Hand-over after today's visit.

The customer packs boxed flying sets for a large toy manufacturer. They have the handset, charging lead and clip-on guards, and need the aircraft: a folding mini quadcopter that a beginner can carry in a pocket. They plan 200,000 a year. Their own price is reopened every spring, so they want it at 6.50 US dollars ex works, cell included, with room to come down about 3 % a year. Assembly minutes and tool count will be looked at as hard as parts.

What they need:

- Folded, with the blades laid along the sides: within 80 x 80 mm and 28 mm high.
- Open: within a 120 mm square over the turning blades.
- No more than 30 g ready to fly, and able to carry the guards, 2 g a set.
- Hover for 0.09 h (a little over five minutes) without guards, at about 8 W from a 3.7 V supply.
- Levels itself with hands off. The pilot must be able to tell front from rear in the air.
- Opens and folds by fingertip, without tools, with no more than 5 N at a rotor. It must stay open in flight and folded in a pocket.
- Survives a 10 N knock on a rotor, up, down or against the end of its fold, and on the rim of the body.
- Works with their 2.4 GHz handset to 50 m in the open.
- Charges from their 5 V USB lead, which ends in a two-pin plug of 1.25 mm pitch. No rotor may turn while it charges, and the user must see when it is full.
- The cell may be reached only with a tool, as the rules for electric toys ask.
- Used indoors and in calm gardens, 5 to 35 °C, dry or humid.

Processes and suppliers are ours to choose. They expect worn rotors to come back, so a repair should not scrap the aircraft.

# The design

**What the numbers ask for**

I plan on 24 g, but shells and leads could bring it to 27 g. With guards the rotors then lift up to 29 g. Hovering at 8 W from 3.7 V is 2.2 A. Five minutes of that is a small cell, so every gram counts. The hardest load is the 10 N knock: on a 17.5 mm arm it puts 175 N·mm into the fold, while a rotor's own torque is about 1 N·mm at most. The folds are sized by fingers and furniture, not by flight.

**Folding four rotors into 80 mm**

Arms that hinge downward lay 25 mm of motor and propeller on its side outside the body: 35 + 2 x 25 = 85 mm, too wide. Arms that fold in mirrored pairs put two rotors 12 mm apart on one side, where each 46.5 mm propeller would run into the other's hub.

So all four arms swing 90° the same way round, like a pinwheel, about vertical axes 37 mm apart. Each side of the body gets one rotor. Folded, the aircraft is about 72.5 mm square over the motor pods; open, the blades sweep 108 mm. All four arms are also the same piece, so one mould makes 800,000 a year. A mirrored layout needs two.

**Rotors: propeller against motor**

Each propeller sits directly on the shaft of a 6 x 15 mm coreless brushed motor. It needs about 0.5 mN·m at 20,000 rpm to lift 10 g; the motor gives 0.7 mN·m an ampere, or 0.56 at 0.8 A, of which its own friction leaves about 0.5. Four lift 40 g, 1.4 times the heaviest case.

A 55 mm propeller would still fit, but torque for the same lift grows with diameter, to 0.59 mN·m, more than the motor gives at that current. A 40 mm one needs 46.5/40 = 1.16 times the power, over 9 W. Brushless motors would last longer, but each wants a three-phase bridge where a brushed one wants a single transistor. The price rules them out.

Propellers are PP, with three flats in the bore that grip the 0.8 mm shaft. There are two moulds, one for each hand, each run in yellow for the front and black for the rear. With a headlight and two tail lights, that shows which way the aircraft points.

**A fold that holds itself**

The arm's hub turns on a hollow pin moulded into the lower shell and is trapped under the lid with 0.2 mm of end play. A wider spigot below the pin backs it up in a knock. One lug is the stop at both ends: 175 N·mm at a lever of about 5 mm is 35 N on it.

Something must hold the arm against the stops. A steel spring in each corner is 800,000 more pieces a year to buy and place. Instead, a curved collar of the lower shell is the spring, and its nose rides over a cam on the hub. The collar is 1.25 mm thick and about 11 mm long to the nose. Lifted 0.6 mm, it strains 1.5 x 1.25 x 0.6 / 11² = 0.9 %, which ABS bears repeatedly.

As the nose lifts, it also swings back toward the collar's root, 29° off the radius. That is against the cam when folding begins and with it when opening begins. A 25° flank therefore holds well in the open position, while the folded one needs 65°. I estimate 2.3 N at the pod to leave open and 1.4 N to leave folded. The first is 40 N·mm, far above any rotor torque.

Friction between nylon and ABS acts like a steeper flank: 11° steeper at a coefficient of 0.2, which I count on, and 19° at 0.35. In the worse case the collar's 4.7 N, at a lever of 5.65 mm, takes 4.7 x 5.65 / 17.5 x sin 44° / cos 73° = 3.6 N at the pod, and friction on the pin adds 0.5 N. That makes 4.1 N, within the 5 N allowed. A 30° flank would take about 6 N.

**Keeping the shells shut under a knock**

Ten newtons up on a pod levers the lid with 10 x 22.6 / 10.7 = 21 N at the boss's edge. Clips round the rim would be prised open there. So a 1.4 x 8 screw goes up through each hollow pin into a post of the lid, which it enters by 2.9 mm, only 5.6 mm from the load. The same four screws keep the cell behind a tool.

**Arms, and air for the motors**

The arm is a PA6 channel with 0.8 mm walls. Where it leaves the hub, 130 N·mm over a section modulus of 4.4 mm³ gives about 30 MPa. Damp nylon yields at about 45, but the sharp corners at the hub raise the stress, so the knock test has to settle it. Nylon also runs well on the ABS pin and stands the motor's heat better than ABS.

The can is pressed into a bore of 5.87 mm, 2.9 mm deep, below a lip. Nylon grows when damp and warm, hence the 0.13 mm of interference. Below the cap the pod is open between two pillars, so the downwash passes the can and leaves through windows in the cover's cup. The cover closes the channel, stops the motor from dropping and ends in the landing foot.

**Cell, board and leads**

A 200 mAh cell gives 0.2 / 2.2 = 0.09 h; a 150 mAh one gives four minutes. It lies on foam tape in the belly, between four walls and under a polyester film, with 1.9 mm left below the board for parts.

The board, 31 x 31 mm, carries controller, gyro and accelerometer, radio, charger and four motor transistors. Four stalled motors draw 6 A, so the cell's plug uses two 4 A contacts for each pole. A main transistor cuts the motors' supply when the switch is off or the USB lead is in. A lamp beside the charging socket burns until the cell is full. The antenna is a quarter-wave wire, 30.7 mm long, under the lid.

Each motor's two leads run in the arm's channel, round the hub's bush and out of its top. The outlet swings 45° to either side of a fork on the shell, so they are as long open as folded. They end in plugs, which saves hand soldering at the aircraft.

**Tools for 200,000 a year**

At this volume the two shells, lens, arm, cover and two propellers are injection moulded, in seven moulds. Shell walls are 0.9 mm with about 1 to 2° of draft. The openings for lens, charging socket and lamp run out at the seam, so neither shell needs a side slide. Film and pad are die cut.

**Assembly and repair**

The lower shell takes pad, cell and film, then the soldered board with two screws, the lens and the cell's plug. Each arm arrives with motor and cover fitted and drops onto its pin, folded. The motors are plugged in, the lid goes on, four screws are driven from below, and the propellers are pressed on last.

For repair, fold the arms, lay the blades along the sides and take out the four screws. A worn motor is changed with its arm.

**Check against the brief**

- Folded size: met, about 72.5 mm square and 25.3 mm high.
- Open size: met, 108 mm.
- Mass: met on estimate, 24 g and at worst 27 g; to be weighed.
- Guards: lift is enough on paper; flight with them and their fit on the pods are to be tested.
- Hover time and power: 0.09 h at 8.1 W only if the cell gives its full 200 mAh at 2.2 A, which isn't shown, and with no reserve for an ageing cell; to be tested. If it gives less, a larger cell or a lighter aircraft is needed.
- Levelling, telling front from rear, and 50 m of radio: to be tested.
- Fingertip force: 2.3 N estimated, and about 4.1 N with high friction between nylon and ABS; to be tested.
- Staying open and folded: the open hold has ample margin. The folded hold is the weaker, because a stiffer one would overstrain the collar; to be tested in a pocket, also after weeks folded at 35 °C, as the bent collar creeps.
- Knock: to be tested. The weak spot is the collar's free end. Ten newtons down on it twists the root with 73 N·mm, about 20 MPa of shear, and more in its lower corner. ABS yields in shear at about 25 MPa, so this stays open: the stress in that corner has to be worked out before release, and the root made deeper if it comes near.
- Charging lead: a two-pin 1.25 mm socket, as asked; plugs of that pitch differ between makers, so the fit with theirs is to be tested. Rotors dead on charge and the lamp: to be tested on the first boards.
- Cell behind a tool: met.
- 5 to 35 °C, dry or humid: to be tested, mainly the motor's grip in damp nylon.
- Repair: met, arm by arm.
- Price: not costed. Parts, moulds and assembly minutes must be added up against 6.50 dollars before release, and the yearly 3 % found. Brushed motors, one arm for four corners, the moulded spring, shells without slides and plugged leads all serve it.

design.py (build123d, millimetres) builds the pieces and their assembly, and ends with product, the parts list, where each made piece names the folder of its shop programs. Its other words: bodies: what moves as one, the first standing still; joins: how the copies of a body hold; joints: a tree, each at 0 in the pose drawn; after: joints that move first; holds_by: the pair that keeps a setting, or hand, or load; stops: copies that meet at the end of a range; followers: pushed along until they touch; cables: drawn only; order: each copy with the way it comes from, and how far; show: about six seconds of the product at work; limbs: a latch, tab or flap that bends as part of its piece; yearly: how many are made in a year; spec: the ratings, loads, sizes and flows of such a product; drives: what moves each axis; tools: tool points with their payload; balances: it walks, flies, swims or balances; tolerances: datums, sizes and fits that matter, by piece. Part 1 of 2:

FILE: design.py
"""Folding pocket quadcopter. The front is -y; shells and arms keep the floor as their z = 0."""

import functools
import math

from build123d import *


# Axes
PIVOT = 18.5  # x and y of the fold axes
REACH = 17.5  # fold axis to rotor axis
FOLD = 90  # an arm swings in anticlockwise, from the diagonal
CORNERS = {"rear left": 45, "rear right": 135, "front right": 225, "front left": 315}  # heading of each open arm
BLADE_ANGLES = (-15, 87, -16, 71)
PIVOT_R = PIVOT * math.sqrt(2)

# Moulding
DRAFT = 1
WALL = 0.9  # shells
ARM_WALL = 0.8  # arms and their covers
PLAY = 0.1  # a side, between mouldings
LEAD_IN = 0.3
CORNER_R = 0.4  # inside corners

# Body
HALF = 17.6  # half the side of the body
WAIST = 16.1  # left and right are drawn in to a V
WAIST_END = 9.7  # where that V begins
BELLY = 1.5  # height of the underside
KNEE = 5.5  # the sides turn in below this height
KNEE_INSET, BELLY_INSET = 0.3, 2.4
SEAM = 13.3  # height at which the shells meet
FLOOR = BELLY + WALL

# Lid facets: x, y in the eighth between an axis (x = 0) and a diagonal
APEX = 22.6  # height of the lid
CROWN_RISE, CROWN_FALL = 0.11, 0.34  # slopes of the crown, across and along a valley
CHEVRON_TIP, CHEVRON_END = (0, 10), (7.8, 13.5)
RIDGE_END = (12, 12)
SHOULDER, SHOULDER_Z = (11.8, 17.7), 16.5
EAVE_Z = 14.3  # the lid's edge at the middle of a side
BAND_FRONT, BAND_SIDE, BAND_REAR = 12.6, 14.1, 12.4  # tip of the outer V on each side
REAR_LEDGE = 16.5
BROW_HALF, BROW_FRONT, BROW_Z = 4.3, 15.9, 16.7  # brow over the lens
COWL_HALF, COWL_FRONT, COWL_Z = 3.1, 14.7, 16.3  # cowl over the charging socket
COWL_FLARE = 30
TAB_X, TAB_W, TAB_DROP = 7.5, 3, 1.2  # tabs that locate the lid in the lower shell

# Corner bosses; angles count from the open arm
BOSS_R = 5.6
BOSS_TOP = 19.6
RIM_W, RIM_H = 0.9, 0.3
SEAT = 9.55  # the face that the hub stands on
SEAT_R = 5.5
TUBE_R, TUBE_Z = 3.9, 4.5  # the tube under the seat, which both side walls run into
SPIGOT_R, SPIGOT_TOP = 3.6, 11  # backs up the pin in a knock
PIN_R, PIN_TOP = 1.7, 15.2  # the hollow pin that the arm turns on; a screw through it draws a post of the lid down on its end
CAP_T = 1.2  # the boss's top
HEAD_SEAT = SPIGOT_TOP - WALL
HUB_R, HUB_BORE, HUB_TOP = 4.65, 3.8, 14.9
BUSH_R, BUSH_TOP = 2.45, 16.4  # the hub's bush runs on the pin, and keeps the leads from pin and post
OUTLET_R, OUTLET_ARC = 4, (95, 175)  # the leads leave the hub's top here; their plug passes too
BULKHEAD_R = 6.9
FORK_GAP, FORK_W, FORK_TOP = 1.2, 1, 16.1  # on the bulkhead; holds the leads in the lid's opening while it closes
TRACK_R = 5.4  # the hub's flange between seat and lid
STOP_R, STOP_END = 4.75, 152  # one lug stops the beam when folded and the flange's end when open
LUG_R, LUG_ARC = 5.9, (112, 148)  # the lug's back

# Detent: the collar is its spring, and its nose presses the arm against either stop by one flank of a cam.
# The crest lifts it 0.6, with 4.7 N and 0.9 % of strain; an arm lets go at 2.3 N on its pod when open, and at 1.4 N when folded.
COLLAR_OUT, COLLAR_ARC = 7.05, (-150, -36)
COLLAR_IN, COLLAR_Z, COLLAR_TAPER, COLLAR_FILLET = 5.8, 5.6, 16, 0.5  # its lower edge rises from the root
COLLAR_HINGE = -116  # it bends over its whole length, and its nose swings as if about this place
SLOT_R, SEAT_FLAT, COLLAR_FACING = 4.75, 3.95, -78  # the seat is cut back beside the collar, to a flat that faces it
NOSE_ANGLE, NOSE_AT, NOSE_R, NOSE_TOP = -45, 5.5, 0.55, 12.6
CAM_R, NOTCH_FLOOR, FLANK_R = 5.65, 4.8, 5  # the flanks are arcs, so that they grow no steeper toward the crest
OPEN_FLANK, FOLDED_FLANK = (25, 0.2), (65, 0.25)  # slope to the tangent, and how far the nose stands into it at the stop

# Screws, posts and what lies in the belly
SCREW_D, SCREW_L, PIVOT_SCREW_L, SCREW_HEAD_D, SCREW_HEAD_H = 1.4, 5, 8, 2.7, 1.16
PILOT_D, CLEAR_D, POST_R = 1.1, 1.5, 1.5
MOUNT_X, MOUNT_Y = 13.2, 9.3  # the board stands on two screw posts and two pegs
SCREWS, PEGS = [(-MOUNT_X, MOUNT_Y), (MOUNT_X, -MOUNT_Y)], [(MOUNT_X, MOUNT_Y), (-MOUNT_X, -MOUNT_Y)]
PEG_D, PEG_POST_R = 1.1, 0.9
CELL_W, CELL_L, CELL_T, CELL_BOARD = 20, 27, 6, 3.5  # 602025 pouch with its protection board
CELL_X, CELL_ROOM = -0.6, 0.3  # off centre, to leave a wall between it and the switch
POCKET_TOP, POCKET_HALF, POCKET_RIB, POCKET_REAR = 8.4, 6, 3.5, (3.7, 6.2)  # four flat walls take the cell in a crash; its leads pass through the rear one
PAD_W, PAD_L, PAD_T = 8, 22, 0.5
FILM_T, PATCH_R = 0.2, 1
VENT_X, VENT_L, VENT_W, VENT_PITCH, VENTS = 7, 4.6, 1.3, 3, 5
TAIL_X, TAIL_Y, TAIL_L = 8.6, 15, 3.4  # slots under the tail lights
BAY_HALF, BAY_Z, BAY_SLOPE = 6, 4.3, 25  # finger recess round the switch lever
BAY_X = CELL_X + CELL_W / 2 + CELL_ROOM + WALL
CELL_Z = FLOOR + PAD_T

# Flight board
BOARD_Z, BOARD_T = 11, 0.8
BOARD_X, BOARD_Y, BOARD_WAIST, BOARD_WAIST_END, BOARD_CORNER = 15.6, 15.3, 14.7, 6, 26.6
BOARD_NOTCH_HALF, BOARD_NOTCH_Y = 3, 13.9  # passes the cell's leads
BOARD_HOLE_D, PEG_HOLE_D = 1.7, 1.3
BOARD_TOP = BOARD_Z + BOARD_T

# Slide switch SS12D00, hanging under the board
SWITCH_X = 12.6
SWITCH_L, SWITCH_W, SWITCH_H = 8.5, 3.7, 3.5
LEVER_L, LEVER_X, LEVER_Y, SWITCH_TRAVEL = 6, 2, 1.5, 2  # the lever ends flush with the belly
SWITCH_PITCH, SWITCH_PIN_L, SWITCH_HOLE_D = 2.5, 3.2, 0.9

# Charging socket: 1.25 mm PicoBlade 53048-0210
CHARGE_MOUTH, CHARGE_ROOM = 16.6, 0.25
CHARGE_W, CHARGE_H, CHARGE_DEPTH, CHARGE_PIN_BACK = 4.25, 3.4, 4, 4.45
CHARGE_PITCH, CHARGE_HOLE_D = 1.25, 0.5
CHARGE_X = CHARGE_PIN_BACK - CHARGE_MOUTH
LAMP_Y, LAMP_W = -4.4, 1.6  # window of the charge lamp, under the seam

# Lead sockets and plugs, plugged from above: pitch, width beyond the outer contacts, length, height
MOTOR_PLUG = (1.2, 3, 4.3, 1.4)  # JST ACH
CELL_PLUG = (1.7, 3.5, 5.7, 1.8)  # Hirose DF65
PLUG_WALL, PLUG_GRIP = 0.6, 0.03
MOTOR_SOCKET_X, MOTOR_SOCKET_Y, CELL_SOCKET_Y = 8.1, 12.2, 9.65

# Quarter-wave antenna of enamelled wire; its free end lies under the lid's crown
ANTENNA_FOOT, ANTENNA_HEADING = (10.5, -5.8), 140
ANTENNA_D, ANTENNA_BEND, ANTENNA_HOLE_D, ANTENNA_TAIL, ANTENNA_RISE, ANTENNA_SPAN = 0.6, 3, 0.8, 1.3, 6.5, 25.5

# Lens
LENS_R, LENS_TIP = 2.2, 18.9
LENS_WALL = 1.1
LENS_TAB_W, LENS_TAB_DROP = 6, 2.8  # trapped between wall and board
LENS_BACK = BOARD_Y + PLAY

# Arm; x runs from the fold axis to the rotor axis
ARM_Z, BEAM_TOP = 9.6, 13.15  # 0.2 of end play between seat and lid
BEAM_ROOT, BEAM_TIP = 2.2, 4  # half widths at the fold axis and at the rotor axis
POD_R, POD_CAP_R, POD_HOLE_R = 4.5, 3.75, 1.5  # the pod is a ring on the beam and a cap on two pillars
AIR_R = 3.8  # the downwash passes between ring and motor
PILLAR_R, PILLAR_W = 4.45, 2.8
CRADLE_W = 3.6  # the pillars' inner faces steady the can
CATCH_R, CATCH_W, CATCH_Z, SHUT_OFF = 5.35, 2.4, 15.8, 3  # its sides lean as the steel that forms its ramp
LOOP_IN, LOOP_OUT, LOOP_ARC, LOOP_WINDOW, LOOP_BAR = 4.6, 5.5, 60, 32, 1.5
CHASE_W, CHASE_R = 2, 4.3  # the leads' way up beside the can
CUP_R, CUP_Z, CUP_FOOT_R, FOOT_R = 3.85, 1.3, 3.1, 1.1
CUP_RIM, CUP_WINDOW = 1.2, 4.2  # a window on each side lets the air out
GUSSET_H = 4
TONGUE_W, TONGUE_ENDS = 2.8, (4, 9)  # holds the cover's root on the seat
COVER_TOP = ARM_Z

# Coreless motor 6 x 15
MOTOR_D, MOTOR_L, MOTOR_Z = 6, 15, 19.4  # z of its front face
SHAFT_D, SHAFT_OUT = 0.8, 5
CAN_WALL, SLEEVE_R, NOSE_H, CAP_L = 0.25, 1.1, 0.5, 2
MAGNET_R, MAGNET_L = 2, 9.5
WINDING_IN, WINDING_OUT, WINDING_L = 2.15, 2.6, 11
MOTOR_GRIP, MOTOR_SEAT = 0.13, 2.9  # the pod's bore is so much under the can, over that length, and still grips when the nylon is damp and warm
GRIP_BAND = 0.04  # each way on that bore, as moulded
MOTOR_REAR = MOTOR_Z - MOTOR_L
POD_TOP = MOTOR_Z + ARM_WALL

# Propeller
PROP_R = 23.25
PROP_HUB_R, PROP_HUB_H = 2.2, 4.5
PROP_BORE, PROP_FLATS = 0.9, 0.71  # three flats in the bore grip the 0.8 shaft, and give way into its corners
PROP_SEAT, PROP_VENT = 3.6, 0.4  # the shaft ends on a shoulder, which keeps the hub off the pod
PROP_Z = MOTOR_Z + SHAFT_OUT - PROP_SEAT
BLADE_Z, BLADE_CAMBER = 2, 0.3
BLADE_T, BLADE_EDGE = 0.9, 0.35  # thick enough for PP to fill
BLADE_PLAN = [(0.8, 1.9, 1.9), (5, 2.7, 3.1), (9, 3.4, 3.7), (13, 3.9, 4.1), (16, 4.1, 4), (19, 3.7, 3.5), (22, 2.5, 2)]  # radius, leading side, trailing side
BLADE_TWIST = [(0, 2.6, 27), (4, 3.3, 26), (8, 4, 22), (12, 4.5, 18), (16, 4.6, 15), (20, 4.2, 12), (24, 3.4, 10)]  # radius, half chord of the sheet, pitch angle

# Leads
MOTOR_WIRE, CELL_WIRE = 0.5, 1.1  # AWG 30 and AWG 24
LEAD_PITCH, LEAD_BEND, CHASE_GAP, CELL_BEND = 0.6, 1.7, 0.6, 3.4
LEAD_LOW, LEAD_UPRIGHT, LEAD_HIGH = 11.4, 13.4, 15.5  # over the spigot, under the outlet, and in the fork
LEAD_TURNS, LEAD_STAGGER = (25, 60, 94, 135), 7  # round the bush: comes in, is halfway, turns up, stands upright; the inner lead rises first

ON = (Align.CENTER, Align.CENTER, Align.MIN)
UNDER = (Align.CENTER, Align.CENTER, Align.MAX)
SHELL_TURN = -COLLAR_FACING - CORNERS["rear left"]  # from the body's axes to the lower shell's own
QUADRANTS = [(1, 1), (-1, 1), (-1, -1), (1, -1)]
SWITCH_PINS = [(SWITCH_X, k * SWITCH_PITCH) for k in (-1, 0, 1)]
CHARGE_PINS = [(CHARGE_X, k * CHARGE_PITCH / 2) for k in (1, -1)]


def lean(height):
    return height * math.tan(math.radians(DRAFT))


def polar(radius, angle):
    return radius * math.cos(math.radians(angle)), radius * math.sin(math.radians(angle))


def corners():
    """The four fold axes, each with x along its open arm."""
    return PolarLocations(PIVOT_R, 4, 45)


def turned(profile, start=0, end=360):
    """A profile of (radius, z) revolved about z between two angles."""
    with BuildPart() as ring:
        with BuildSketch(Plane((0, 0, 0), x_dir=(*polar(1, start), 0), z_dir=(*polar(1, start - 90), 0))):
            Polygon(*profile, align=None)
        revolve(axis=Axis.Z, revolution_arc=end - start)
    return ring.part


def post(radius, z0, z1, slope=-1):
    """A round post with its radius at z0; drafted narrower toward z1, or wider with slope = 1."""
    return turned([(0, z0), (radius, z0), (radius + slope * lean(abs(z1 - z0)), z1), (0, z1)])


def prism(outline, z0, z1, taper=DRAFT, inset=0):
    """An outline at z0, less an inset, extruded and drafted narrower toward z1."""
    way = (0, 0, math.copysign(1, z1 - z0))
    with BuildPart() as solid:
        with BuildSketch(Plane.XY.offset(z0)):
            Polygon(*outline, align=None)
            if inset:
                offset(amount=-inset, kind=Kind.INTERSECTION)
        extrude(amount=abs(z1 - z0), dir=way)
        if taper:
            draft(solid.faces().filter_by(Axis.Z, reverse=True), Plane((0, 0, z0), z_dir=way), taper)
    return solid.part


def block(x0, x1, y0, y1, z0, z1, taper=DRAFT):
    (left, right), (front, rear) = sorted((x0, x1)), sorted((y0, y1))
    return prism([(left, front), (right, front), (right, rear), (left, rear)], z0, z1, taper)


def rounded(solid, end):
    """The edges round its lowest (0) or highest (-1) face, filleted."""
    with BuildPart() as part:
        add(solid)
        fillet(part.faces().sort_by(Axis.Z)[end].edges(), CORNER_R)
    return part.part


def hull(levels):
    """The body's waisted square, band on band through (z, inset)."""
    side = [(HALF, -HALF), (HALF, -WAIST_END), (WAIST, 0), (HALF, WAIST_END), (HALF, HALF)]
    with BuildPart() as solid:
        for (z0, inset0), (z1, inset1) in zip(levels, levels[1:]):
            add(prism(side + [(-x, -y) for x, y in side], z0, z1, math.degrees(math.atan2(inset1 - inset0, z1 - z0)), inset0))
    return solid.part


# Upper shell


def on_facet(a, b, c, x, y):
    """The point over x, y on the plane through a, b and c."""
    normal = (Vector(b) - Vector(a)).cross(Vector(c) - Vector(a))
    return x, y, a[2] - (normal.X * (x - a[0]) + normal.Y * (y - a[1])) / normal.Z


def roof(inside=False):
    """The faceted lid as a solid, or the room one wall under it."""
    edge, base = SHOULDER[1], SEAM - 2
    apex, tip, end, ridge = [(x, y, APEX + CROWN_RISE * x - CROWN_FALL * y) for x, y in ((0, 0), CHEVRON_TIP, CHEVRON_END, RIDGE_END)]
    shoulder = (*SHOULDER, SHOULDER_Z)
    corner = on_facet(end, ridge, shoulder, edge, edge)
    band = functools.partial(on_facet, tip, end, shoulder)
    heel = band(WAIST_END, edge)
    across, drop = (1 - (WALL - PLAY) / HALF, WALL) if inside else (1, 0)
    faces = []
    for turn, band_tip, half in ((0, BAND_REAR, HALF), (90, BAND_SIDE, WAIST), (180, BAND_FRONT, HALF), (270, BAND_SIDE, WAIST)):
        notch, eave = band(0, band_tip), (0, half + edge - HALF, EAVE_Z)
        facets = [[apex, tip, end, ridge], [ridge, end, shoulder, corner]]
        if band_tip == BAND_REAR:
            knee = band(WAIST_END * (REAR_LEDGE - band_tip) / (edge - band_tip), REAR_LEDGE)
            ledge = (0, *knee[1:])
            facets += [[tip, notch, knee, heel, shoulder, end], [notch, ledge, knee], [ledge, eave, knee], [knee, eave, heel]]
        else:
            facets += [[tip, notch, heel, shoulder, end], [notch, eave, heel]]
        eave_foot, heel_foot, corner_foot = [(x, y, base) for x, y, _ in (eave, heel, corner)]
        facets += [[eave, eave_foot, heel_foot, heel], [heel, heel_foot, corner_foot, corner, shoulder], [(0, 0, base), corner_foot, heel_foot, eave_foot]]
        for hand in (1, -1):
            faces += [Face(Wire.make_polygon([Vector(hand * x * across, y * across, z - drop).rotate(Axis.Z, turn) for x, y, z in facet])) for facet in facets]
    return Solid(Shell(faces)).fix().clean()


def lid_form(inside=False):
    """Roof, bosses, brow and cowl: the lid's outside, or the room in it."""
    less, bottom = (WALL, SEAM - 1) if inside else (0, SEAM)
    with BuildPart() as form:
        add(roof(inside))
        add(hull([(bottom, less - lean(SEAM - bottom)), (APEX + 1, less + lean(APEX + 1 - SEAM))]), mode=Mode.INTERSECT)
        with corners():
            add(rounded(post(BOSS_R - WALL + PLAY / 2, bottom, BOSS_TOP - CAP_T), -1) if inside else post(BOSS_R, bottom, BOSS_TOP))
        add(block(less - BROW_HALF, BROW_HALF - less, less - BROW_FRONT, -CHEVRON_TIP[1], bottom, BROW_Z - less))
        flare = (COWL_Z - EAVE_Z) * math.tan(math.radians(COWL_FLARE))
        if not inside:
            with BuildSketch(Plane.YZ.offset(-COWL_FRONT)):
                Polygon((-COWL_HALF - flare, EAVE_Z), (COWL_HALF + flare, EAVE_Z), (COWL_HALF, COWL_Z), (-COWL_HALF, COWL_Z), align=None)
            extrude(amount=COWL_FRONT - CHEVRON_TIP[1])
    return form.part


def boss_lead_in():
    bore_r = BOSS_R - WALL
    return turned([(0, SEAM), (bore_r + LEAD_IN, SEAM), (bore_r - PLAY, SEAM + LEAD_IN + PLAY), (0, SEAM + LEAD_IN + PLAY)])


def lens_way():
    with BuildPart() as way:
        with BuildSketch(Plane.XZ.offset(BROW_FRONT - 2 * WALL)):
            with Locations((0, SEAM)):
                Circle(LENS_R + PLAY)
        extrude(amount=2 * LENS_R)
    return way.part


def socket_way():
    return block(-HALF - 1, CHARGE_X + 1, -CHARGE_W / 2 - CHARGE_ROOM, CHARGE_W / 2 + CHARGE_ROOM, BOARD_TOP - CHARGE_ROOM, BOARD_TOP + CHARGE_H + CHARGE_ROOM, taper=0)


def screw_post(end, root):
    """A post for a tapping screw, cored to its flared root, with a lead-in inside and out."""
    pilot, step, root_r = PILOT_D / 2, math.copysign(LEAD_IN, root - end), POST_R + lean(abs(root - end))
    return turned([(pilot + LEAD_IN / 2, end), (POST_R - PLAY, end), (POST_R, end + step), (root_r, root - 2 * step), (root_r + 2 * LEAD_IN, root), (pilot, root), (pilot, end + step)])


@functools.cache
def make_upper_shell():
    with BuildPart() as fittings:
        inner = HALF - WALL - PLAY
        for sx, sy in QUADRANTS:
            # a tab on the front or rear wall, which reaches into the lower shell
            x = sx * TAB_X
            add(block(x - TAB_W / 2, x + TAB_W / 2, sy * (inner - WALL), sy * (HALF - WALL / 2), SEAM, APEX, -DRAFT))
            add(block(x - TAB_W / 2, x + TAB_W / 2, sy * (inner - WALL), sy * inner, SEAM, SEAM - TAB_DROP, 10))
    with BuildPart() as room:
        add(lid_form(inside=True))
        add(fittings.part, mode=Mode.SUBTRACT)
    with BuildPart() as shell:
        add(lid_form())
        add(room.part, mode=Mode.SUBTRACT)
        add(split(fittings.part, Plane.XY.offset(SEAM), Keep.BOTTOM, mode=Mode.PRIVATE))
        top_r = BOSS_R - lean(BOSS_TOP - SEAM)
        with corners():
            add(turned([(top_r - RIM_W, BOSS_TOP), (top_r, BOSS_TOP), (top_r - RIM_H / 2, BOSS_TOP + RIM_H), (top_r - RIM_W + RIM_H / 2, BOSS_TOP + RIM_H)]))
            add(boss_lead_in(), mode=Mode.SUBTRACT)
            add(screw_post(PIN_TOP, BOSS_TOP - CAP_T))
            add(post(PILOT_D / 2, BOSS_TOP - CAP_T, BOSS_TOP - WALL), mode=Mode.SUBTRACT)
        add(lens_way(), mode=Mode.SUBTRACT)
        add(socket_way(), mode=Mode.SUBTRACT)
    return shell.part


# Lower shell


def beam(inset, z0, z1, taper=DRAFT):
    """An arm's tapering beam between the two axes, drafted narrower from z0 to z1."""
    root, tip = BEAM_ROOT - inset, BEAM_TIP - inset
    return prism([(0, -root), (REACH, -tip), (REACH, tip), (0, root)], z0, z1, taper)


def peg_post():
    top = BOARD_TOP + LEAD_IN
    return turned([(0, FLOOR), (PEG_POST_R + lean(BOARD_Z - FLOOR), FLOOR), (PEG_POST_R, BOARD_Z), (PEG_D / 2, BOARD_Z), (PEG_D / 2, BOARD_TOP), (PEG_D / 2 - LEAD_IN, top), (0, top)])


def bay(more=0):
    """The finger recess with its sloping ends, or the outside of its walls."""
    slope = math.radians(BAY_SLOPE)
    half = [(BAY_HALF + more / math.cos(slope) - (z - BELLY) * math.tan(slope), z) for z in (0, BAY_Z + more)]
    with BuildPart() as recess:
        with BuildSketch(Plane.YZ):
            Polygon(*half, *[(-y, z) for y, z in half[::-1]], align=None)
        extrude(amount=HALF)
        add(block(BAY_X - more / 2, HALF + 1, -HALF, HALF, 0, SEAM), mode=Mode.INTERSECT)
    return recess.part


def pocket_wall(face, y0, y1, ribs):
    """A wall of the cell's pocket, its inner face at that x, with no sharp edge, and tied to the body's side by ribs."""
    with BuildPart() as wall:
        with BuildSketch(Plane.XY.offset(BELLY)):
            with Locations((face + WALL / 2, (y0 + y1) / 2)):
                SlotOverall(abs(y1 - y0), WALL, rotation=90)
        extrude(amount=POCKET_TOP - BELLY, taper=DRAFT / 2)
        fillet(wall.edges().group_by(Axis.Z)[-1], LEAD_IN)
        for y in ribs:
            add(block(face + WALL / 2, HALF, y - WALL / 2, y + WALL / 2, BELLY, POCKET_TOP - 1, DRAFT / 2))
    return wall.part


@functools.cache
def tub_room():
    """The room in the lower shell, less the corner tubes and bulkheads, posts, cell pocket and switch bay that stand in it."""
    side, end, (near, far) = CELL_W / 2 + CELL_ROOM, CELL_L / 2 + CELL_ROOM, POCKET_REAR
    with BuildPart() as room:
        add(rounded(hull([(FLOOR, BELLY_INSET + 0.6 * WALL), (KNEE + WALL / 3, KNEE_INSET + WALL), (SEAM, WALL)]), 0))
        with corners():
            add(post(TUBE_R, SEAT, BELLY, slope=1), mode=Mode.SUBTRACT)
            # a bulkhead across the corner continues the collar, and ties the ends of both walls
            inner = COLLAR_IN - PLAY
            add(turned([(inner - 0.6 * lean(SEAT - BELLY), BELLY), (BULKHEAD_R + 0.6 * lean(SEAM - BELLY), BELLY), (BULKHEAD_R, SEAM), (inner, SEAM), (inner, SEAT)], 135, 225), mode=Mode.SUBTRACT)
        for x, y in SCREWS + PEGS:
            # a rib ties each post to the side wall
            with Locations(Location((x, y, 0), 0 if x > 0 else 180)):
                add(block(PILOT_D / 2 + PLAY, HALF - MOUNT_X, -WALL / 2, WALL / 2, BOARD_Z - LEAD_IN - PLAY, BELLY, -DRAFT), mode=Mode.SUBTRACT)
                add(screw_post(BOARD_Z, FLOOR) if (x, y) in SCREWS else peg_post(), mode=Mode.SUBTRACT)
        add(bay(WALL), mode=Mode.SUBTRACT)
        with Locations(Location((CELL_X, 0, 0), 0)):
            add(pocket_wall(side, -POCKET_HALF, POCKET_HALF, []), mode=Mode.SUBTRACT)
        with Locations(Location((CELL_X, 0, 0), 180)):
            add(pocket_wall(side, -POCKET_HALF, POCKET_HALF, [-POCKET_RIB, POCKET_RIB]), mode=Mode.SUBTRACT)
        with Locations(Location((CELL_X, 0, 0), -90)):
            add(pocket_wall(end, -POCKET_HALF, POCKET_HALF, [-POCKET_RIB, POCKET_RIB]), mode=Mode.SUBTRACT)
        with Locations(Rot(0, 0, 90)):
            for way in (1, -1):
                add(pocket_wall(end, way * near, way * far, [way * (near + far) / 2]), mode=Mode.SUBTRACT)
    return room.part


@functools.cache
def hub_room():
    """The room over the seat with its lead-in, less the lug that stops the arm both ways."""
    top, mouth = SEAM + 1, COLLAR_IN + lean(SEAM - SEAT)
    with BuildPart() as lug:
        add(turned([(STOP_R, SEAT), (COLLAR_OUT, SEAT), (COLLAR_OUT, SEAM), (STOP_R + lean(SEAM - SEAT), SEAM)], FOLD, STOP_END))
        with Locations(Rot(0, 0, FOLD)):
            add(beam(0, SEAT, top, -DRAFT), mode=Mode.SUBTRACT)
        chamfer(lug.edges().group_by(Axis.Z)[-1], LEAD_IN)
    with BuildPart() as room:
        add(rounded(turned([(0, SEAT), (COLLAR_IN, SEAT), (mouth, SEAM - LEAD_IN), (mouth + LEAD_IN / 2, SEAM), (mouth + LEAD_IN / 2, top), (0, top)]), 0))
        add(turned([(HUB_R, SEAT), (LUG_R + LEAD_IN, SEAT), (LUG_R + 2 * LEAD_IN, top), (HUB_R, top)], COLLAR_ARC[1] + 4, LUG_ARC[0] + 15))
        add(lug.part, mode=Mode.SUBTRACT)
    return room.part


def corner_tube():
    """The tube with the seat on it, cut back beside the collar; what stands over the seat leaves the lug."""
    under, haunch = SEAT - WALL, SEAT - 2 * WALL
    with BuildPart() as tube:
        add(turned([(TUBE_R - WALL / 2, haunch - WALL / 2), (LUG_R - lean(SEAM - under), under), (LUG_R, SEAM), (TUBE_R - WALL / 2, SEAM)], *LUG_ARC))
        add(turned([(0, TUBE_Z), (TUBE_R - lean(haunch - TUBE_Z), TUBE_Z), (TUBE_R, haunch), (SEAT_R - lean(WALL), under), (SEAT_R + lean(SEAM - SEAT), SEAM), (0, SEAM)]))
        add(turned([(SLOT_R - lean(SEAT), 0), (COLLAR_OUT, 0), (COLLAR_OUT, SEAM), (SLOT_R + lean(SEAM - SEAT), SEAM)], COLLAR_ARC[0] - 10, COLLAR_ARC[1] + 8), mode=Mode.SUBTRACT)
        with Locations(Rot(0, 0, COLLAR_FACING)):
            add(block(SEAT_FLAT + lean(SEAM - SEAT) / 2, COLLAR_OUT, -SLOT_R, SLOT_R, SEAM, 0, -DRAFT / 2), mode=Mode.SUBTRACT)
    return tube.part


def collar():
    """The detent's spring: deep, so that it bears a knock, and thin, so that it bends with little strain."""
    inner, outer = COLLAR_IN + lean(SEAT - COLLAR_Z) / 2, COLLAR_OUT - lean(SEAM - COLLAR_Z) / 2
    with BuildPart() as spring:
        add(turned([(inner, COLLAR_Z), (outer, COLLAR_Z), (COLLAR_OUT, SEAM), (COLLAR_IN, SEAM), (COLLAR_IN, SEAT)], COLLAR_ARC[0], COLLAR_ARC[1] + 5))
        with Locations(Rot(0, 0, COLLAR_ARC[1])):
            add(block(0, 2 * COLLAR_OUT, 0, 2, SEAM, 0, -DRAFT), mode=Mode.SUBTRACT)
        split(bisect_by=Plane((polar(COLLAR_OUT, COLLAR_ARC[0])[0], 0, COLLAR_Z), z_dir=Vector(0, 0, 1).rotate(Axis.Y, -COLLAR_TAPER)))
    return spring.part


def corner_fittings():
    """The spigot with the pin on it, the collar's nose, and the fork for the leads."""
    pin_r = PIN_R - lean(PIN_TOP - SPIGOT_TOP) / 2
    with BuildPart() as nose:
        with BuildSketch(Plane.XY.offset(SEAT)):
            with Locations((NOSE_AT + NOSE_R / 2, 0)):
                SlotCenterToCenter(NOSE_R, 2 * NOSE_R)
        extrude(amount=NOSE_TOP - SEAT)
        chamfer(nose.edges().group_by(Axis.Z)[-1], CORNER_R)
    with BuildPart() as fork:
        for way in (1, -1):
            add(block(-2 * BULKHEAD_R, 0, way * FORK_GAP / 2, way * (FORK_GAP / 2 + FORK_W), SEAM - LEAD_IN, FORK_TOP, DRAFT / 2))
        inner, thin = COLLAR_IN + PLAY, lean(FORK_TOP - SEAM) / 2
        add(turned([(inner, SEAM - LEAD_IN), (BULKHEAD_R, SEAM - LEAD_IN), (BULKHEAD_R, SEAM), (BULKHEAD_R - thin, FORK_TOP), (inner + thin, FORK_TOP)], 135, 225), mode=Mode.INTERSECT)
    with BuildPart() as fittings:
        add(turned([(0, SEAT), (SPIGOT_R, SEAT), (SPIGOT_R - lean(SPIGOT_TOP - SEAT), SPIGOT_TOP - LEAD_IN), (SPIGOT_R - LEAD_IN, SPIGOT_TOP), (PIN_R + LEAD_IN, SPIGOT_TOP),
                    (PIN_R, SPIGOT_TOP + LEAD_IN), (pin_r, PIN_TOP - LEAD_IN), (pin_r - 2 * PLAY, PIN_TOP), (0, PIN_TOP)]))
        with Locations(Rot(0, 0, NOSE_ANGLE)):
            add(nose.part)
        add(fork.part)
    return fittings.part


def lamp_way():
    return block(-HALF - 1, -WAIST + 2 * WALL, LAMP_Y - LAMP_W / 2, LAMP_Y + LAMP_W / 2, BOARD_TOP, SEAM + 1, -DRAFT)


def at_collar_root(edge):
    """An upright edge between a collar and the side wall."""
    pivot = min(PIVOTS, key=lambda place: (place.position - edge.center()).length)
    x, y, z = (pivot.inverse() * Pos(edge.center())).position
    on_collar = z > COLLAR_Z and COLLAR_IN - PLAY < math.hypot(x, y) < COLLAR_OUT + PLAY
    return on_collar and edge.bounding_box().size.Z > 2 * WALL and COLLAR_ARC[0] + 3 < math.degrees(math.atan2(y, x)) < COLLAR_ARC[0] + 15


@functools.cache
def make_lower_shell():
    """Its own x and y lie square to the collars' flats."""
    bore_r = TUBE_R - WALL - PLAY
    with BuildPart() as shell:
        add(rounded(hull([(BELLY, BELLY_INSET), (KNEE, KNEE_INSET), (SEAM, 0)]), 0))
        with corners():
            add(collar())
        fillet(shell.edges().filter_by(at_collar_root), COLLAR_FILLET)
        with corners():
            add(corner_tube())
        add(tub_room(), mode=Mode.SUBTRACT)
        with corners():
            add(hub_room(), mode=Mode.SUBTRACT)
            add(corner_fittings())
            # the tube is cored from below, and takes the screw
            add(turned([(0, 0), (bore_r + lean(TUBE_Z), 0), (bore_r - lean(SEAT - WALL - TUBE_Z), SEAT - WALL), (bore_r - WALL, HEAD_SEAT), (CLEAR_D / 2, HEAD_SEAT),
                        (CLEAR_D / 2 + 0.6 * lean(PIN_TOP - HEAD_SEAT), PIN_TOP), (0, PIN_TOP)]), mode=Mode.SUBTRACT)
        add(bay(), mode=Mode.SUBTRACT)
        with BuildSketch():
            with Locations((CELL_X, 0)):
                with GridLocations(2 * VENT_X, VENT_PITCH, 2, VENTS):
                    SlotOverall(VENT_L, VENT_W)
            with Locations((TAIL_X, TAIL_Y), (-TAIL_X, TAIL_Y)):
                SlotOverall(TAIL_L, VENT_W)
            with Locations((SWITCH_X, 0)):
                RectangleRounded(LEVER_Y + 0.7, LEVER_X + SWITCH_TRAVEL + 1, LEAD_IN)
        extrude(amount=KNEE, mode=Mode.SUBTRACT)
        add(lens_way(), mode=Mode.SUBTRACT)
        add(socket_way(), mode=Mode.SUBTRACT)
        add(lamp_way(), mode=Mode.SUBTRACT)
    with BuildPart() as square:
        add(shell.part, rotation=(0, 0, SHELL_TURN))
    return square.part


def bullet(radius):
    """A cylinder along z that ends in a half ball about the lens's centre."""
    straight = LENS_TIP - LENS_BACK - LENS_R
    with BuildPart() as solid:
        with BuildSketch(Plane.XZ):
            with BuildLine():
                Polyline((0, straight + radius), (0, 0), (radius, 0), (radius, straight))
                CenterArc((0, straight), radius, 0, 90)
            make_face()
        revolve(axis=Axis.Z)
    return solid.part


def make_lens():
    """Its axis is z, which points forward; the tab hangs toward -y."""
    with BuildPart() as lens:
        with BuildSketch():
            with Locations((0, -LENS_TAB_DROP / 2)):
                RectangleRounded(LENS_TAB_W, LENS_TAB_DROP, LEAD_IN)
        extrude(amount=LENS_WALL)
        add(bullet(LENS_R))
        add(bullet(LENS_R - LENS_WALL), mode=Mode.SUBTRACT)
    return lens.part


# Arm


def hub_bore():
    """Room for spigot and pin, and round the bush a groove for the leads, with its outlet."""
    bore_r, foot, web = PIN_R + PLAY, SPIGOT_TOP + 2 * PLAY, HUB_TOP - ARM_WALL
    with BuildPart() as bore:
        add(turned([(0, ARM_Z), (HUB_BORE + LEAD_IN, ARM_Z), (HUB_BORE, ARM_Z + LEAD_IN), (HUB_BORE - lean(web - ARM_Z), web), (BUSH_R + lean(web - foot) / 2, web), (BUSH_R, foot),
                    (bore_r + LEAD_IN, foot), (bore_r, foot + LEAD_IN), (bore_r, BUSH_TOP - LEAD_IN), (bore_r + LEAD_IN, BUSH_TOP), (0, BUSH_TOP)]))
        add(turned([(BUSH_R + lean(web - foot) / 2, web), (BUSH_R + lean(web - foot) / 2, ARM_Z), (OUTLET_R + lean(HUB_TOP - ARM_Z) / 2, ARM_Z), (OUTLET_R, HUB_TOP), (BUSH_R + lean(web - foot) / 2, HUB_TOP)], *OUTLET_ARC))
    return bore.part


def pod_vents():
    """The open sides between the pillars, from the ring's underside to the cap."""
    seat = MOTOR_Z - MOTOR_SEAT
    with BuildPart() as vents:
        add(post(AIR_R + lean(BEAM_TOP - ARM_Z), ARM_Z, seat))
        add(block(-POD_R, POD_R, -CRADLE_W / 2, CRADLE_W / 2, seat, ARM_Z), mode=Mode.SUBTRACT)
    return vents.part


@functools.cache
def arm_room():
    """Hub bore, wire channel, motor bore and vents: all that is cored from below."""
    bore_r, ceiling, seat = (MOTOR_D - MOTOR_GRIP) / 2, BEAM_TOP - ARM_WALL, MOTOR_Z - MOTOR_SEAT
    mouth = bore_r + lean(seat - ARM_Z)
    with BuildPart() as room:
        add(rounded(beam(ARM_WALL, ARM_Z, ceiling), -1))
        add(post(HUB_BORE - PLAY, ARM_Z, ceiling), mode=Mode.SUBTRACT)
        with Locations((REACH, 0)):
            add(post(POD_R, ARM_Z, ceiling, slope=1), mode=Mode.SUBTRACT)
            add(block(-POD_R - PLAY, 0, -CRADLE_W / 2 - PLAY, CRADLE_W / 2 + PLAY, ARM_Z, ceiling))
            add(turned([(0, ARM_Z), (mouth + LEAD_IN, ARM_Z), (mouth, ARM_Z + LEAD_IN), (bore_r, seat), (bore_r, MOTOR_Z), (POD_HOLE_R, MOTOR_Z), (POD_HOLE_R, POD_TOP), (0, POD_TOP)]))
            add(pod_vents())
        add(hub_bore())
    return room.part


def pod_rib(profile, width, taper=DRAFT):
    """A turned profile on the pod's +x side, cut to a drafted width."""
    with BuildPart() as rib:
        add(turned(profile, -90, 90))
        add(block(0, 2 * POD_R, -width / 2, width / 2, ARM_Z, POD_TOP, taper), mode=Mode.INTERSECT)
    return rib.part


def notch(flank, way):
    """A notch along x with a lead-in at its lower edge; its working flank rises toward way * y."""
    (slope, preload), back, mouth, lead = flank, NOSE_R + LEAD_IN, CAM_R + 1, ARM_Z + LEAD_IN
    outline = [(x, way * y) for x, y in ((NOTCH_FLOOR, -back), (mouth, -2 * back), (mouth, FLANK_R / 2), (NOTCH_FLOOR, FLANK_R / 2))[::way]]
    x, y = polar(FLANK_R + NOSE_R - preload, 180 - slope)
    with BuildPart() as room:
        add(prism(outline, lead, BEAM_TOP, -DRAFT / 2))
        add(prism(outline, lead, ARM_Z, -45))
        with Locations((NOSE_AT + x, way * y)):
            add(turned([(0, ARM_Z), (FLANK_R - LEAD_IN, ARM_Z), (FLANK_R, lead), (FLANK_R - lean(BEAM_TOP - lead) / 2, BEAM_TOP), (0, BEAM_TOP)]), mode=Mode.SUBTRACT)
    return room.part


def detent_track():
    """The hub's flange and cam with a notch at each end of the cam, and a lead-in all along the lower edge."""
    rise = lean(BEAM_TOP - ARM_Z)
    with BuildPart() as track:
        for radius, arc in ((TRACK_R, (STOP_END - 360, 0)), (CAM_R, (NOSE_ANGLE - FOLD, NOSE_ANGLE))):
            add(turned([(HUB_BORE, ARM_Z), (radius - LEAD_IN, ARM_Z), (radius, ARM_Z + LEAD_IN), (radius - rise, BEAM_TOP), (HUB_BORE, BEAM_TOP)], *arc))
        for flank, way, angle in ((OPEN_FLANK, -1, NOSE_ANGLE), (FOLDED_FLANK, 1, NOSE_ANGLE - FOLD)):
            with Locations(Rot(0, 0, angle)):
                add(notch(flank, way), mode=Mode.SUBTRACT)
    return track.part


@functools.cache
def make_arm():
    hub_r, cap_r, pillar_r = HUB_R - lean(HUB_TOP - ARM_Z), POD_CAP_R - lean(POD_TOP - BEAM_TOP), PILLAR_R - lean(POD_TOP - ARM_Z)
    with BuildPart() as pod:
        add(turned([(0, ARM_Z), (POD_R, ARM_Z), (POD_R - lean(BEAM_TOP - ARM_Z), BEAM_TOP), (POD_CAP_R, BEAM_TOP), (cap_r, POD_TOP - LEAD_IN), (cap_r - LEAD_IN, POD_TOP), (0, POD_TOP)]))
        with PolarLocations(0, 2):
            add(pod_rib([(POD_HOLE_R, ARM_Z), (PILLAR_R, ARM_Z), (pillar_r, POD_TOP - LEAD_IN), (pillar_r - LEAD_IN, POD_TOP), (POD_HOLE_R, POD_TOP)], PILLAR_W))
        add(pod_rib([(POD_CAP_R, ARM_Z), (POD_R + PLAY / 2, ARM_Z), (CATCH_R, CATCH_Z - LEAD_IN), (CATCH_R, CATCH_Z), (POD_CAP_R, CATCH_Z)], CATCH_W, SHUT_OFF))  # the cover's catch
    with BuildPart() as arm:
        add(turned([(0, ARM_Z), (HUB_R, ARM_Z), (hub_r, HUB_TOP - LEAD_IN), (hub_r - LEAD_IN, HUB_TOP), (BUSH_R, HUB_TOP), (BUSH_R - lean(BUSH_TOP - HUB_TOP), BUSH_TOP), (0, BUSH_TOP)]))
        add(detent_track())
        add(rounded(beam(0, ARM_Z, BEAM_TOP), -1))
        with Locations((REACH, 0)):
            add(pod.part)
        add(arm_room(), mode=Mode.SUBTRACT)
    return arm.part


def cup_room():
    """A ledge just under the motor keeps it in the pod; the leads turn under it and rise in the chase; both sides are open to the air."""
    bore_r, floor, ledge, rim = MOTOR_D / 2 + PLAY / 2, CUP_Z + ARM_WALL, MOTOR_REAR - 2 * PLAY, COVER_TOP - CUP_RIM
    with BuildPart() as windows:
        add(turned([(0, floor), (CUP_R - 2 * lean(rim - floor) + PLAY, floor), (CUP_R + PLAY / 2, rim), (CUP_R + PLAY / 2 + lean(CUP_RIM), COVER_TOP), (0, COVER_TOP)]))
        add(block(-CUP_WINDOW / 2, CUP_WINDOW / 2, -POD_R, POD_R, COVER_TOP, floor), mode=Mode.INTERSECT)
    with BuildPart() as room:
        add(turned([(0, floor), (CUP_FOOT_R - 0.6, floor), (bore_r - 0.5, ledge), (bore_r, ledge), (bore_r + lean(COVER_TOP - ledge), COVER_TOP - LEAD_IN), (bore_r + LEAD_IN, COVER_TOP), (0, COVER_TOP)]))
        add(rounded(block(-CHASE_R, 0, -CHASE_W / 2, CHASE_W / 2, COVER_TOP, floor), 0))
        add(windows.part)
    return room.part


def snap_loop():
    """The loop at the pod's tip and its gussets, before the window is cut."""
    top = CATCH_Z + LOOP_BAR
    thin = 0.6 * lean(top - COVER_TOP)
    return turned([(CUP_R - 0.5, COVER_TOP - GUSSET_H), (LOOP_OUT, COVER_TOP - ARM_WALL), (LOOP_OUT, COVER_TOP), (LOOP_OUT - thin, top), (LOOP_IN + LEAD_IN, top),
                   (LOOP_IN + thin, top - 2 * LEAD_IN), (LOOP_IN, COVER_TOP), (CUP_R - 0.5, COVER_TOP)], -LOOP_ARC / 2, LOOP_ARC / 2)


@functools.cache
def make_arm_cover():
    strip, bar, rim, knee = COVER_TOP - ARM_WALL, CATCH_Z + 2 * PLAY, COVER_TOP - CUP_RIM, MOTOR_REAR - ARM_WALL
    with BuildPart() as cup:
        add(snap_loop())
        add(turned([(1, 0), (LOOP_OUT + 1, 0), (LOOP_OUT + 1, bar), (1, bar)], -LOOP_WINDOW / 2, LOOP_WINDOW / 2), mode=Mode.SUBTRACT)
        add(turned([(0, 0), (FOOT_R - LEAD_IN, 0), (FOOT_R, LEAD_IN), (FOOT_R + PLAY, CUP_Z), (CUP_FOOT_R, CUP_Z), (CUP_R - 2 * lean(rim - knee), knee), (CUP_R, rim),
                    (POD_R - lean(CUP_RIM), rim), (POD_R, COVER_TOP), (0, COVER_TOP)]))
        add(rounded(block(-CHASE_R - ARM_WALL, 0, -CHASE_W / 2 - ARM_WALL, CHASE_W / 2 + ARM_WALL, COVER_TOP, CUP_Z), 0))
    with BuildPart() as cover:
        add(rounded(beam(0, COVER_TOP, strip), 0))
        Cylinder(LUG_R + 2 * PLAY, COVER_TOP, align=ON, mode=Mode.SUBTRACT)
        add(block(*TONGUE_ENDS, -TONGUE_W / 2, TONGUE_W / 2, COVER_TOP, COVER_TOP + ARM_WALL, 8))
        with Locations((REACH, 0)):
            add(cup.part)
            add(cup_room(), mode=Mode.SUBTRACT)
    return cover.part


# Propellers


def blade_line(radius, half, pitch, hand, lift=0, edge_lift=0):
    """Three points across a blade on its cambered middle, or lifted off it; hand = 1 turns anticlockwise."""
    rise = hand * half * math.tan(math.radians(pitch))
    middle = BLADE_Z + BLADE_CAMBER / 2
    return [(radius, -half, middle - BLADE_CAMBER - rise + edge_lift), (radius, 0, middle + lift), (radius, half, middle - BLADE_CAMBER + rise + edge_lift)]


def propeller_bore():
    vent, mouth = PROP_VENT / 2, PROP_BORE / 2
    with BuildPart() as bore:
        with BuildSketch():
            Circle(mouth)
            RegularPolygon(PROP_FLATS / 2, 3, major_radius=False, mode=Mode.INTERSECT)
        extrude(amount=PROP_SEAT)
        add(turned([(0, 0), (mouth + LEAD_IN, 0), (vent, LEAD_IN + mouth - vent), (vent, PROP_HUB_H - LEAD_IN), (SHAFT_D / 2, PROP_HUB_H), (0, PROP_HUB_H)]))
    return bore.part


@functools.cache
def propeller(hand):
    with BuildPart() as blade:
        sections = []
        for row in BLADE_TWIST:
            upper, lower = [blade_line(*row, hand, side * BLADE_T / 2, side * BLADE_EDGE / 2) for side in (1, -1)]
            sections.append(Face(Wire([Edge.make_spline(upper), Edge.make_line(upper[2], lower[2]), Edge.make_spline(lower[::-1]), Edge.make_line(lower[0], upper[0])])))
        loft(sections)
        with BuildSketch():
            with BuildLine():
                rim = Spline(*[(r, hand * lead) for r, lead, _ in BLADE_PLAN], (PROP_R, hand * 0.3), *[(r, -hand * trail) for r, _, trail in BLADE_PLAN[::-1]])
                Line(rim @ 1, rim @ 0)
            make_face()
        extrude(amount=PROP_HUB_H, dir=(0, 0, 1), mode=Mode.INTERSECT)
    with BuildPart() as prop:
        with BuildSketch(Plane.XZ) as hub:
            Polygon((PROP_BORE / 2 + LEAD_IN, 0), (PROP_HUB_R - LEAD_IN, 0), (PROP_HUB_R, 2 * LEAD_IN), (PROP_HUB_R, PROP_HUB_H), (0, PROP_HUB_H), (0, 0), align=None)
            fillet(hub.vertices().group_by(Axis.Y)[-1].sort_by(Axis.X)[-1], 1)
        revolve(axis=Axis.Z)
        with PolarLocations(0, 2):
            add(blade.part)
        add(propeller_bore(), mode=Mode.SUBTRACT)
    return prop.part


def make_propeller_ccw():
    return propeller(1)


def make_propeller_cw():
    return propeller(-1)


# Board, antenna, film and pad


def board_outline():
    quarter = [(BOARD_X, BOARD_WAIST_END), (BOARD_X, BOARD_CORNER - BOARD_X), (BOARD_CORNER - BOARD_Y, BOARD_Y)]
    notch = [(BOARD_NOTCH_HALF + BOARD_Y - BOARD_NOTCH_Y, BOARD_Y), (BOARD_NOTCH_HALF, BOARD_NOTCH_Y)]
    side = [(x, -y) for x, y in quarter[::-1]] + [(BOARD_WAIST, 0)] + quarter + notch
    return side + [(-x, y) for x, y in side[::-1]]


def make_flight_board():
    with BuildPart() as board:
        with BuildSketch():
            Polygon(*board_outline(), align=None)
            for places, d in ((SCREWS, BOARD_HOLE_D), (PEGS, PEG_HOLE_D), (SWITCH_PINS, SWITCH_HOLE_D), (CHARGE_PINS, CHARGE_HOLE_D), ([ANTENNA_FOOT], ANTENNA_HOLE_D)):
                with Locations(*places):
                    Circle(d / 2, mode=Mode.SUBTRACT)
        extrude(amount=BOARD_T)
    return board.part


def make_antenna():
    with BuildPart() as antenna:
        with BuildLine():
            FilletPolyline((0, 0, -ANTENNA_TAIL), (0, 0, ANTENNA_RISE), (ANTENNA_SPAN, 0, ANTENNA_RISE), radius=ANTENNA_BEND)
        with BuildSketch(Plane.XY.offset(-ANTENNA_TAIL)):
            Circle(ANTENNA_D / 2)
        sweep()
    return antenna.part


def patch(width, length, thickness):
    with BuildPart() as sheet:
        with BuildSketch():
            RectangleRounded(width, length, PATCH_R)
        extrude(amount=thickness)
    return sheet.part


def make_film():
    return patch(CELL_W, CELL_L, FILM_T)


def make_cell_pad():
    return patch(PAD_W, PAD_L, PAD_T)


# Bought pieces


def make_motor_can():
    """Steel can with its bearing sleeve and both bushes; the front face is z = 0."""
    r, bore = MOTOR_D / 2, SHAFT_D / 2 + 0.03
    inner, end = r - CAN_WALL, -MAGNET_L - 1.3
    return turned([(bore, NOSE_H), (SLEEVE_R, NOSE_H), (SLEEVE_R, 0), (r - CAN_WALL, 0), (r, -CAN_WALL), (r, -MOTOR_L), (inner, -MOTOR_L), (inner, -2 * CAN_WALL), (SLEEVE_R, -2 * CAN_WALL),
                   (SLEEVE_R, end), (bore, end), (bore, end + 1.5), (2 * bore, end + 1.5), (2 * bore, -1), (bore, -1)])


def make_motor_magnet():
    return turned([(SLEEVE_R, -1), (MAGNET_R, -1), (MAGNET_R, -1 - MAGNET_L), (SLEEVE_R, -1 - MAGNET_L)])


def make_motor_end_cap():
    inner = MOTOR_D / 2 - CAN_WALL
    return turned([(0, -MOTOR_L), (inner, -MOTOR_L), (inner, CAP_L - MOTOR_L), (SLEEVE_R, CAP_L - MOTOR_L), (SLEEVE_R, CAP_L / 2 - MOTOR_L), (0, CAP_L / 2 - MOTOR_L)])


def make_motor_shaft():
    with BuildPart() as shaft:
        with Locations((0, 0, SHAFT_OUT)):
            Cylinder(SHAFT_D / 2, SHAFT_OUT + MOTOR_L - CAP_L / 2 - 0.05, align=UNDER)
        chamfer(shaft.edges().sort_by(Axis.Z)[-1], 0.1)
    return shaft.part


def make_motor_winding():
    """Copper cup with its commutator."""
    back, tail, hub = -1.2 - WINDING_L, CAP_L / 2 - MOTOR_L + 0.2, 0.8
    return turned([(WINDING_IN, -1.2), (WINDING_OUT, -1.2), (WINDING_OUT, back), (hub, back), (hub, tail), (SHAFT_D / 2, tail), (SHAFT_D / 2, back + hub), (WINDING_IN, back + hub)])


def make_cell():
    with BuildPart() as cell:
        with Locations((0, -CELL_BOARD / 2, 0)):
            Box(CELL_W, CELL_L - CELL_BOARD, CELL_T, align=ON)
        fillet(cell.edges().filter_by(Axis.Y), 1.5)
        fillet(cell.faces().sort_by(Axis.Y)[0].edges(), 0.7)
    return cell.part


def make_cell_protection():
    with BuildPart() as taped:
        with Locations((0, (CELL_L - CELL_BOARD) / 2, CELL_T / 2)):
            Box(CELL_W - 1.5, CELL_BOARD, CELL_T - 1.5)
        fillet(taped.faces().sort_by(Axis.Y)[-1].edges(), 0.5)
    return taped.part


def make_switch_body():
    with BuildPart() as body:
        Box(SWITCH_L - 0.4, SWITCH_W - 0.4, SWITCH_H, align=ON)  # base
        with Locations((0, 0, SWITCH_H)):
            Box(SWITCH_L, SWITCH_W, SWITCH_H - 0.8, align=UNDER)  # steel frame folded round it
            Box(LEVER_X + SWITCH_TRAVEL + 0.2, LEVER_Y + 0.2, 1, align=UNDER, mode=Mode.SUBTRACT)
        with GridLocations(SWITCH_PITCH, 0, 3, 1):
            Box(0.6, 0.4, SWITCH_PIN_L, align=UNDER)
    return body.part


def make_switch_lever():
    with BuildPart() as lever:
        with Locations((-SWITCH_TRAVEL / 2, 0, SWITCH_H - 0.95)):
            Box(LEVER_X, LEVER_Y, LEVER_L + 0.95, align=ON)
    return lever.part


def make_charging_socket():
    """The pins go down at x = 0; the mouth faces -x."""
    with BuildPart() as socket:
        with Locations((CHARGE_DEPTH / 2 - CHARGE_PIN_BACK, 0, 0)):
            Box(CHARGE_DEPTH, CHARGE_W, CHARGE_H, align=ON)
        with Locations((-CHARGE_PIN_BACK, 0, CHARGE_H / 2)):
            Box(2 * CHARGE_DEPTH - 2, CHARGE_W - 0.9, CHARGE_H - 0.9, mode=Mode.SUBTRACT)
        with Locations((-CHARGE_PIN_BACK, 0, 0)):
            Box(3, 0.8, CHARGE_H / 2, align=ON, mode=Mode.SUBTRACT)  # keyway
        with Locations((1 - CHARGE_PIN_BACK, 0, CHARGE_H)):
            Box(1, CHARGE_W - 1.4, 1, mode=Mode.SUBTRACT)  # latch window
        with GridLocations(0, CHARGE_PITCH, 1, 2):
            add(block(-3.5, 0.15, -0.15, 0.15, 1.2, 1.5, 0))
            add(block(-0.15, 0.15, -0.15, 0.15, -2, 1.5, 0))
    return socket.part


def lead_plug(series, ways, less=0):
    """The leads leave toward +y; the rib at the side keys it."""
    pitch, sides, length, height = series
    width = (ways - 1) * pitch + sides - 2 * PLUG_WALL - less
    with BuildPart() as plug:
        with Locations((0, 0, 0.2)):
            Box(width, length - 2 * PLUG_WALL - less, height - 0.2, align=ON)
            with Locations((width / 2, -0.6, 0)):
                Box(PLUG_WALL, 0.8, height - 0.2, align=ON)
        with Locations((0, length / 4, 0.4)):
            Box(width - 0.8, length / 2, height - 0.4, align=ON)
    return plug.part

def lead_socket(series, ways):
    pitch, sides, length, height = series
    with BuildPart() as socket:
        Box((ways - 1) * pitch + sides, length, height, align=ON)
        add(lead_plug(series, ways, PLUG_GRIP), mode=Mode.SUBTRACT)
    return socket.part


def make_motor_socket():
    return lead_socket(MOTOR_PLUG, 2)


def make_motor_plug():
    return lead_plug(MOTOR_PLUG, 2)


def make_cell_socket():
    return lead_socket(CELL_PLUG, 4)


def make_cell_plug():
    return lead_plug(CELL_PLUG, 4)


def tapping_screw(length):
    r, head = SCREW_D / 2, SCREW_HEAD_D / 2
    with BuildPart() as screw:
        add(turned([(0, -length), (0.15, -length), (r, 0.8 * SCREW_D - length), (r, 0), (head, 0), (head, 0.67), (0.95, SCREW_HEAD_H), (0, SCREW_HEAD_H)]))
        with Locations((0, 0, SCREW_HEAD_H)):
            with PolarLocations(0, 2, 0, 180):
                Box(1.5, 0.35, 0.6, align=UNDER, mode=Mode.SUBTRACT)
    return screw.part


def make_screw():
    return tapping_screw(SCREW_L)


def make_pivot_screw():
    return tapping_screw(PIVOT_SCREW_L)


# Places
PIVOTS = [Location((*polar(PIVOT_R, heading), 0), heading) for heading in CORNERS.values()]
ARMS = [pivot * Rot(0, 0, FOLD) for pivot in PIVOTS]
MOTORS = [arm * Pos(REACH, 0, MOTOR_Z) for arm in ARMS]
PROPS = [Location((motor.position.X, motor.position.Y, PROP_Z), angle) for motor, angle in zip(MOTORS, BLADE_ANGLES)]
MOTOR_SOCKETS = [Location((sx * MOTOR_SOCKET_X, sy * MOTOR_SOCKET_Y, BOARD_TOP), -90 * sx) for sx, sy in QUADRANTS]
CELL_PLACE = Pos(CELL_X, 0, CELL_Z)
CELL_SOCKET = Pos(0, CELL_SOCKET_Y, BOARD_TOP)
ANTENNA = Location((*ANTENNA_FOOT, BOARD_TOP), ANTENNA_HEADING)
SWITCH = Pos(SWITCH_X, 0, BOARD_Z) * Rot(0, 0, 90) * Rot(180, 0, 0)


def spot(place, x, y, z):
    return [round(v, 3) for v in (place * Pos(x, y, z)).position]


def waypoint(body, place, point, direction):
    return [body, spot(place, *point), spot(Location((0, 0, 0), place.orientation), *direction)]


def round_bush(radius, angle, z, rise=0):
    """A point on a lead's way anticlockwise round the hub's bush, and its direction there."""
    return (*polar(radius, angle), z), (*polar(math.cos(math.radians(rise)), angle + 90), math.sin(math.radians(rise)))


def motor_lead(k, side):
    """From the end cap, round under the can, up the chase, along the channel, round the bush, out of the hub's top, through the fork and down to the plug.
    The outlet swings as far to one side of the fork as to the other, so the lead is as long open as folded."""
    arm, y, (pitch, _, length, _) = f"{list(CORNERS)[k]} arm", side * LEAD_PITCH / 2, MOTOR_PLUG
    up, groove, (entry, halfway, turn, upright) = REACH - MOTOR_D / 2 - CHASE_GAP, (BUSH_R + HUB_BORE) / 2 + y, LEAD_TURNS
    on_arm = [((up + 2 * LEAD_BEND, y, MOTOR_REAR), (0, 0, -1)), ((up + LEAD_BEND, y, MOTOR_REAR - LEAD_BEND), (-1, 0, 0)), ((up, y, MOTOR_REAR), (0, 0, 1)),
              ((up, y, LEAD_LOW - LEAD_BEND), (0, 0, 1)), ((up - LEAD_BEND, y, LEAD_LOW), (-1, 0, 0)), ((STOP_R, y, LEAD_LOW), (-1, 0, 0)),
              *[round_bush(groove, angle, LEAD_LOW) for angle in (entry, halfway, turn + side * LEAD_STAGGER)], round_bush(groove, upright + side * LEAD_STAGGER, LEAD_UPRIGHT, 90)]
    in_fork = waypoint("frame", PIVOTS[k], (-(COLLAR_IN + BULKHEAD_R) / 2, -y, LEAD_HIGH), (-0.9, 0, -0.4))
    at_plug = waypoint("frame", MOTOR_SOCKETS[k], (side * pitch / 2, length / 2, 0.8), (0, -1, 0))
    return [waypoint(arm, ARMS[k], *p) for p in on_arm] + [in_fork, at_plug]


def cell_lead(way):
    """From the protection board, up through the board's notch, into the plug."""
    pitch, _, length, height = CELL_PLUG
    x, mouth, high = (way - 1.5) * pitch, CELL_SOCKET_Y + length / 2, BOARD_TOP + height / 2 + PLAY
    leave = math.degrees(math.asin((CELL_L / 2 - mouth) / CELL_BEND))
    points = [((x, CELL_L / 2, high - CELL_BEND - polar(CELL_BEND, leave)[0]), (0, *polar(1, leave))), ((x, mouth + CELL_BEND, high - CELL_BEND), (0, 0, 1)), ((x, mouth, high), (0, -1, 0))]
    return [waypoint("frame", Location(), *p) for p in points]


if __name__ == "__main__":
    arm, cover, screw, pivot_screw, ccw, cw = make_arm(), make_arm_cover(), make_screw(), make_pivot_screw(), make_propeller_ccw(), make_propeller_cw()
    can, magnet, end_cap, shaft, winding = make_motor_can(), make_motor_magnet(), make_motor_end_cap(), make_motor_shaft(), make_motor_winding()
    socket, plug = make_motor_socket(), make_motor_plug()
    assembly = Compound(children=[
        Rot(0, 0, -SHELL_TURN) * make_lower_shell(),  # Lower shell-1
        Location() * make_upper_shell(),  # Upper shell-1
        Location((0, -LENS_BACK, SEAM), (90, 0, 0)) * make_lens(),  # Lens-1
        *[place * arm for place in ARMS],  # Arm
        *[place * cover for place in ARMS],  # Arm cover
        *[place * can for place in MOTORS],  # Motor can
        *[place * magnet for place in MOTORS],  # Motor magnet
        *[place * end_cap for place in MOTORS],  # Motor end cap
        *[place * shaft for place in MOTORS],  # Motor shaft
        *[place * winding for place in MOTORS],  # Motor winding
        PROPS[0] * ccw,  # Black propeller CCW-1
        PROPS[1] * cw,  # Black propeller CW-1
        PROPS[2] * ccw,  # Yellow propeller CCW-1
        PROPS[3] * cw,  # Yellow propeller CW-1
        Pos(CELL_X, 0, FLOOR) * make_cell_pad(),  # Cell pad-1
        CELL_PLACE * make_cell(),  # Cell-1
        CELL_PLACE * make_cell_protection(),  # Cell protection board-1
        Pos(CELL_X, 0, CELL_Z + CELL_T) * make_film(),  # Insulating film-1
        Pos(0, 0, BOARD_Z) * make_flight_board(),  # Flight board-1
        ANTENNA * make_antenna(),  # Antenna-1
        SWITCH * make_switch_body(),  # Switch body-1
        SWITCH * make_switch_lever(),  # Switch lever-1
        Pos(CHARGE_X, 0, BOARD_TOP) * make_charging_socket(),  # Charging socket-1
        CELL_SOCKET * make_cell_socket(),  # Cell socket-1
        CELL_SOCKET * make_cell_plug(),  # Cell plug-1
        *[place * socket for place in MOTOR_SOCKETS],  # Motor socket
        *[place * plug for place in MOTOR_SOCKETS],  # Motor plug
        *[Pos(x, y, BOARD_TOP) * screw for x, y in SCREWS],  # Screw
        *[pivot * Location((0, 0, HEAD_SEAT), (180, 0, 0)) * pivot_screw for pivot in PIVOTS],  # Pivot screw
    ])

MOTOR = "coreless motor 6 x 15, shaft 0.8, 3.7 V, 0.8 A, 50000 rpm"
CELL = "lithium polymer pouch cell 602025, 3.7 V, 200 mAh, 25 C, 50 C in bursts, with protection board and thermistor"  # its own board reads the thermistor and cuts off a short
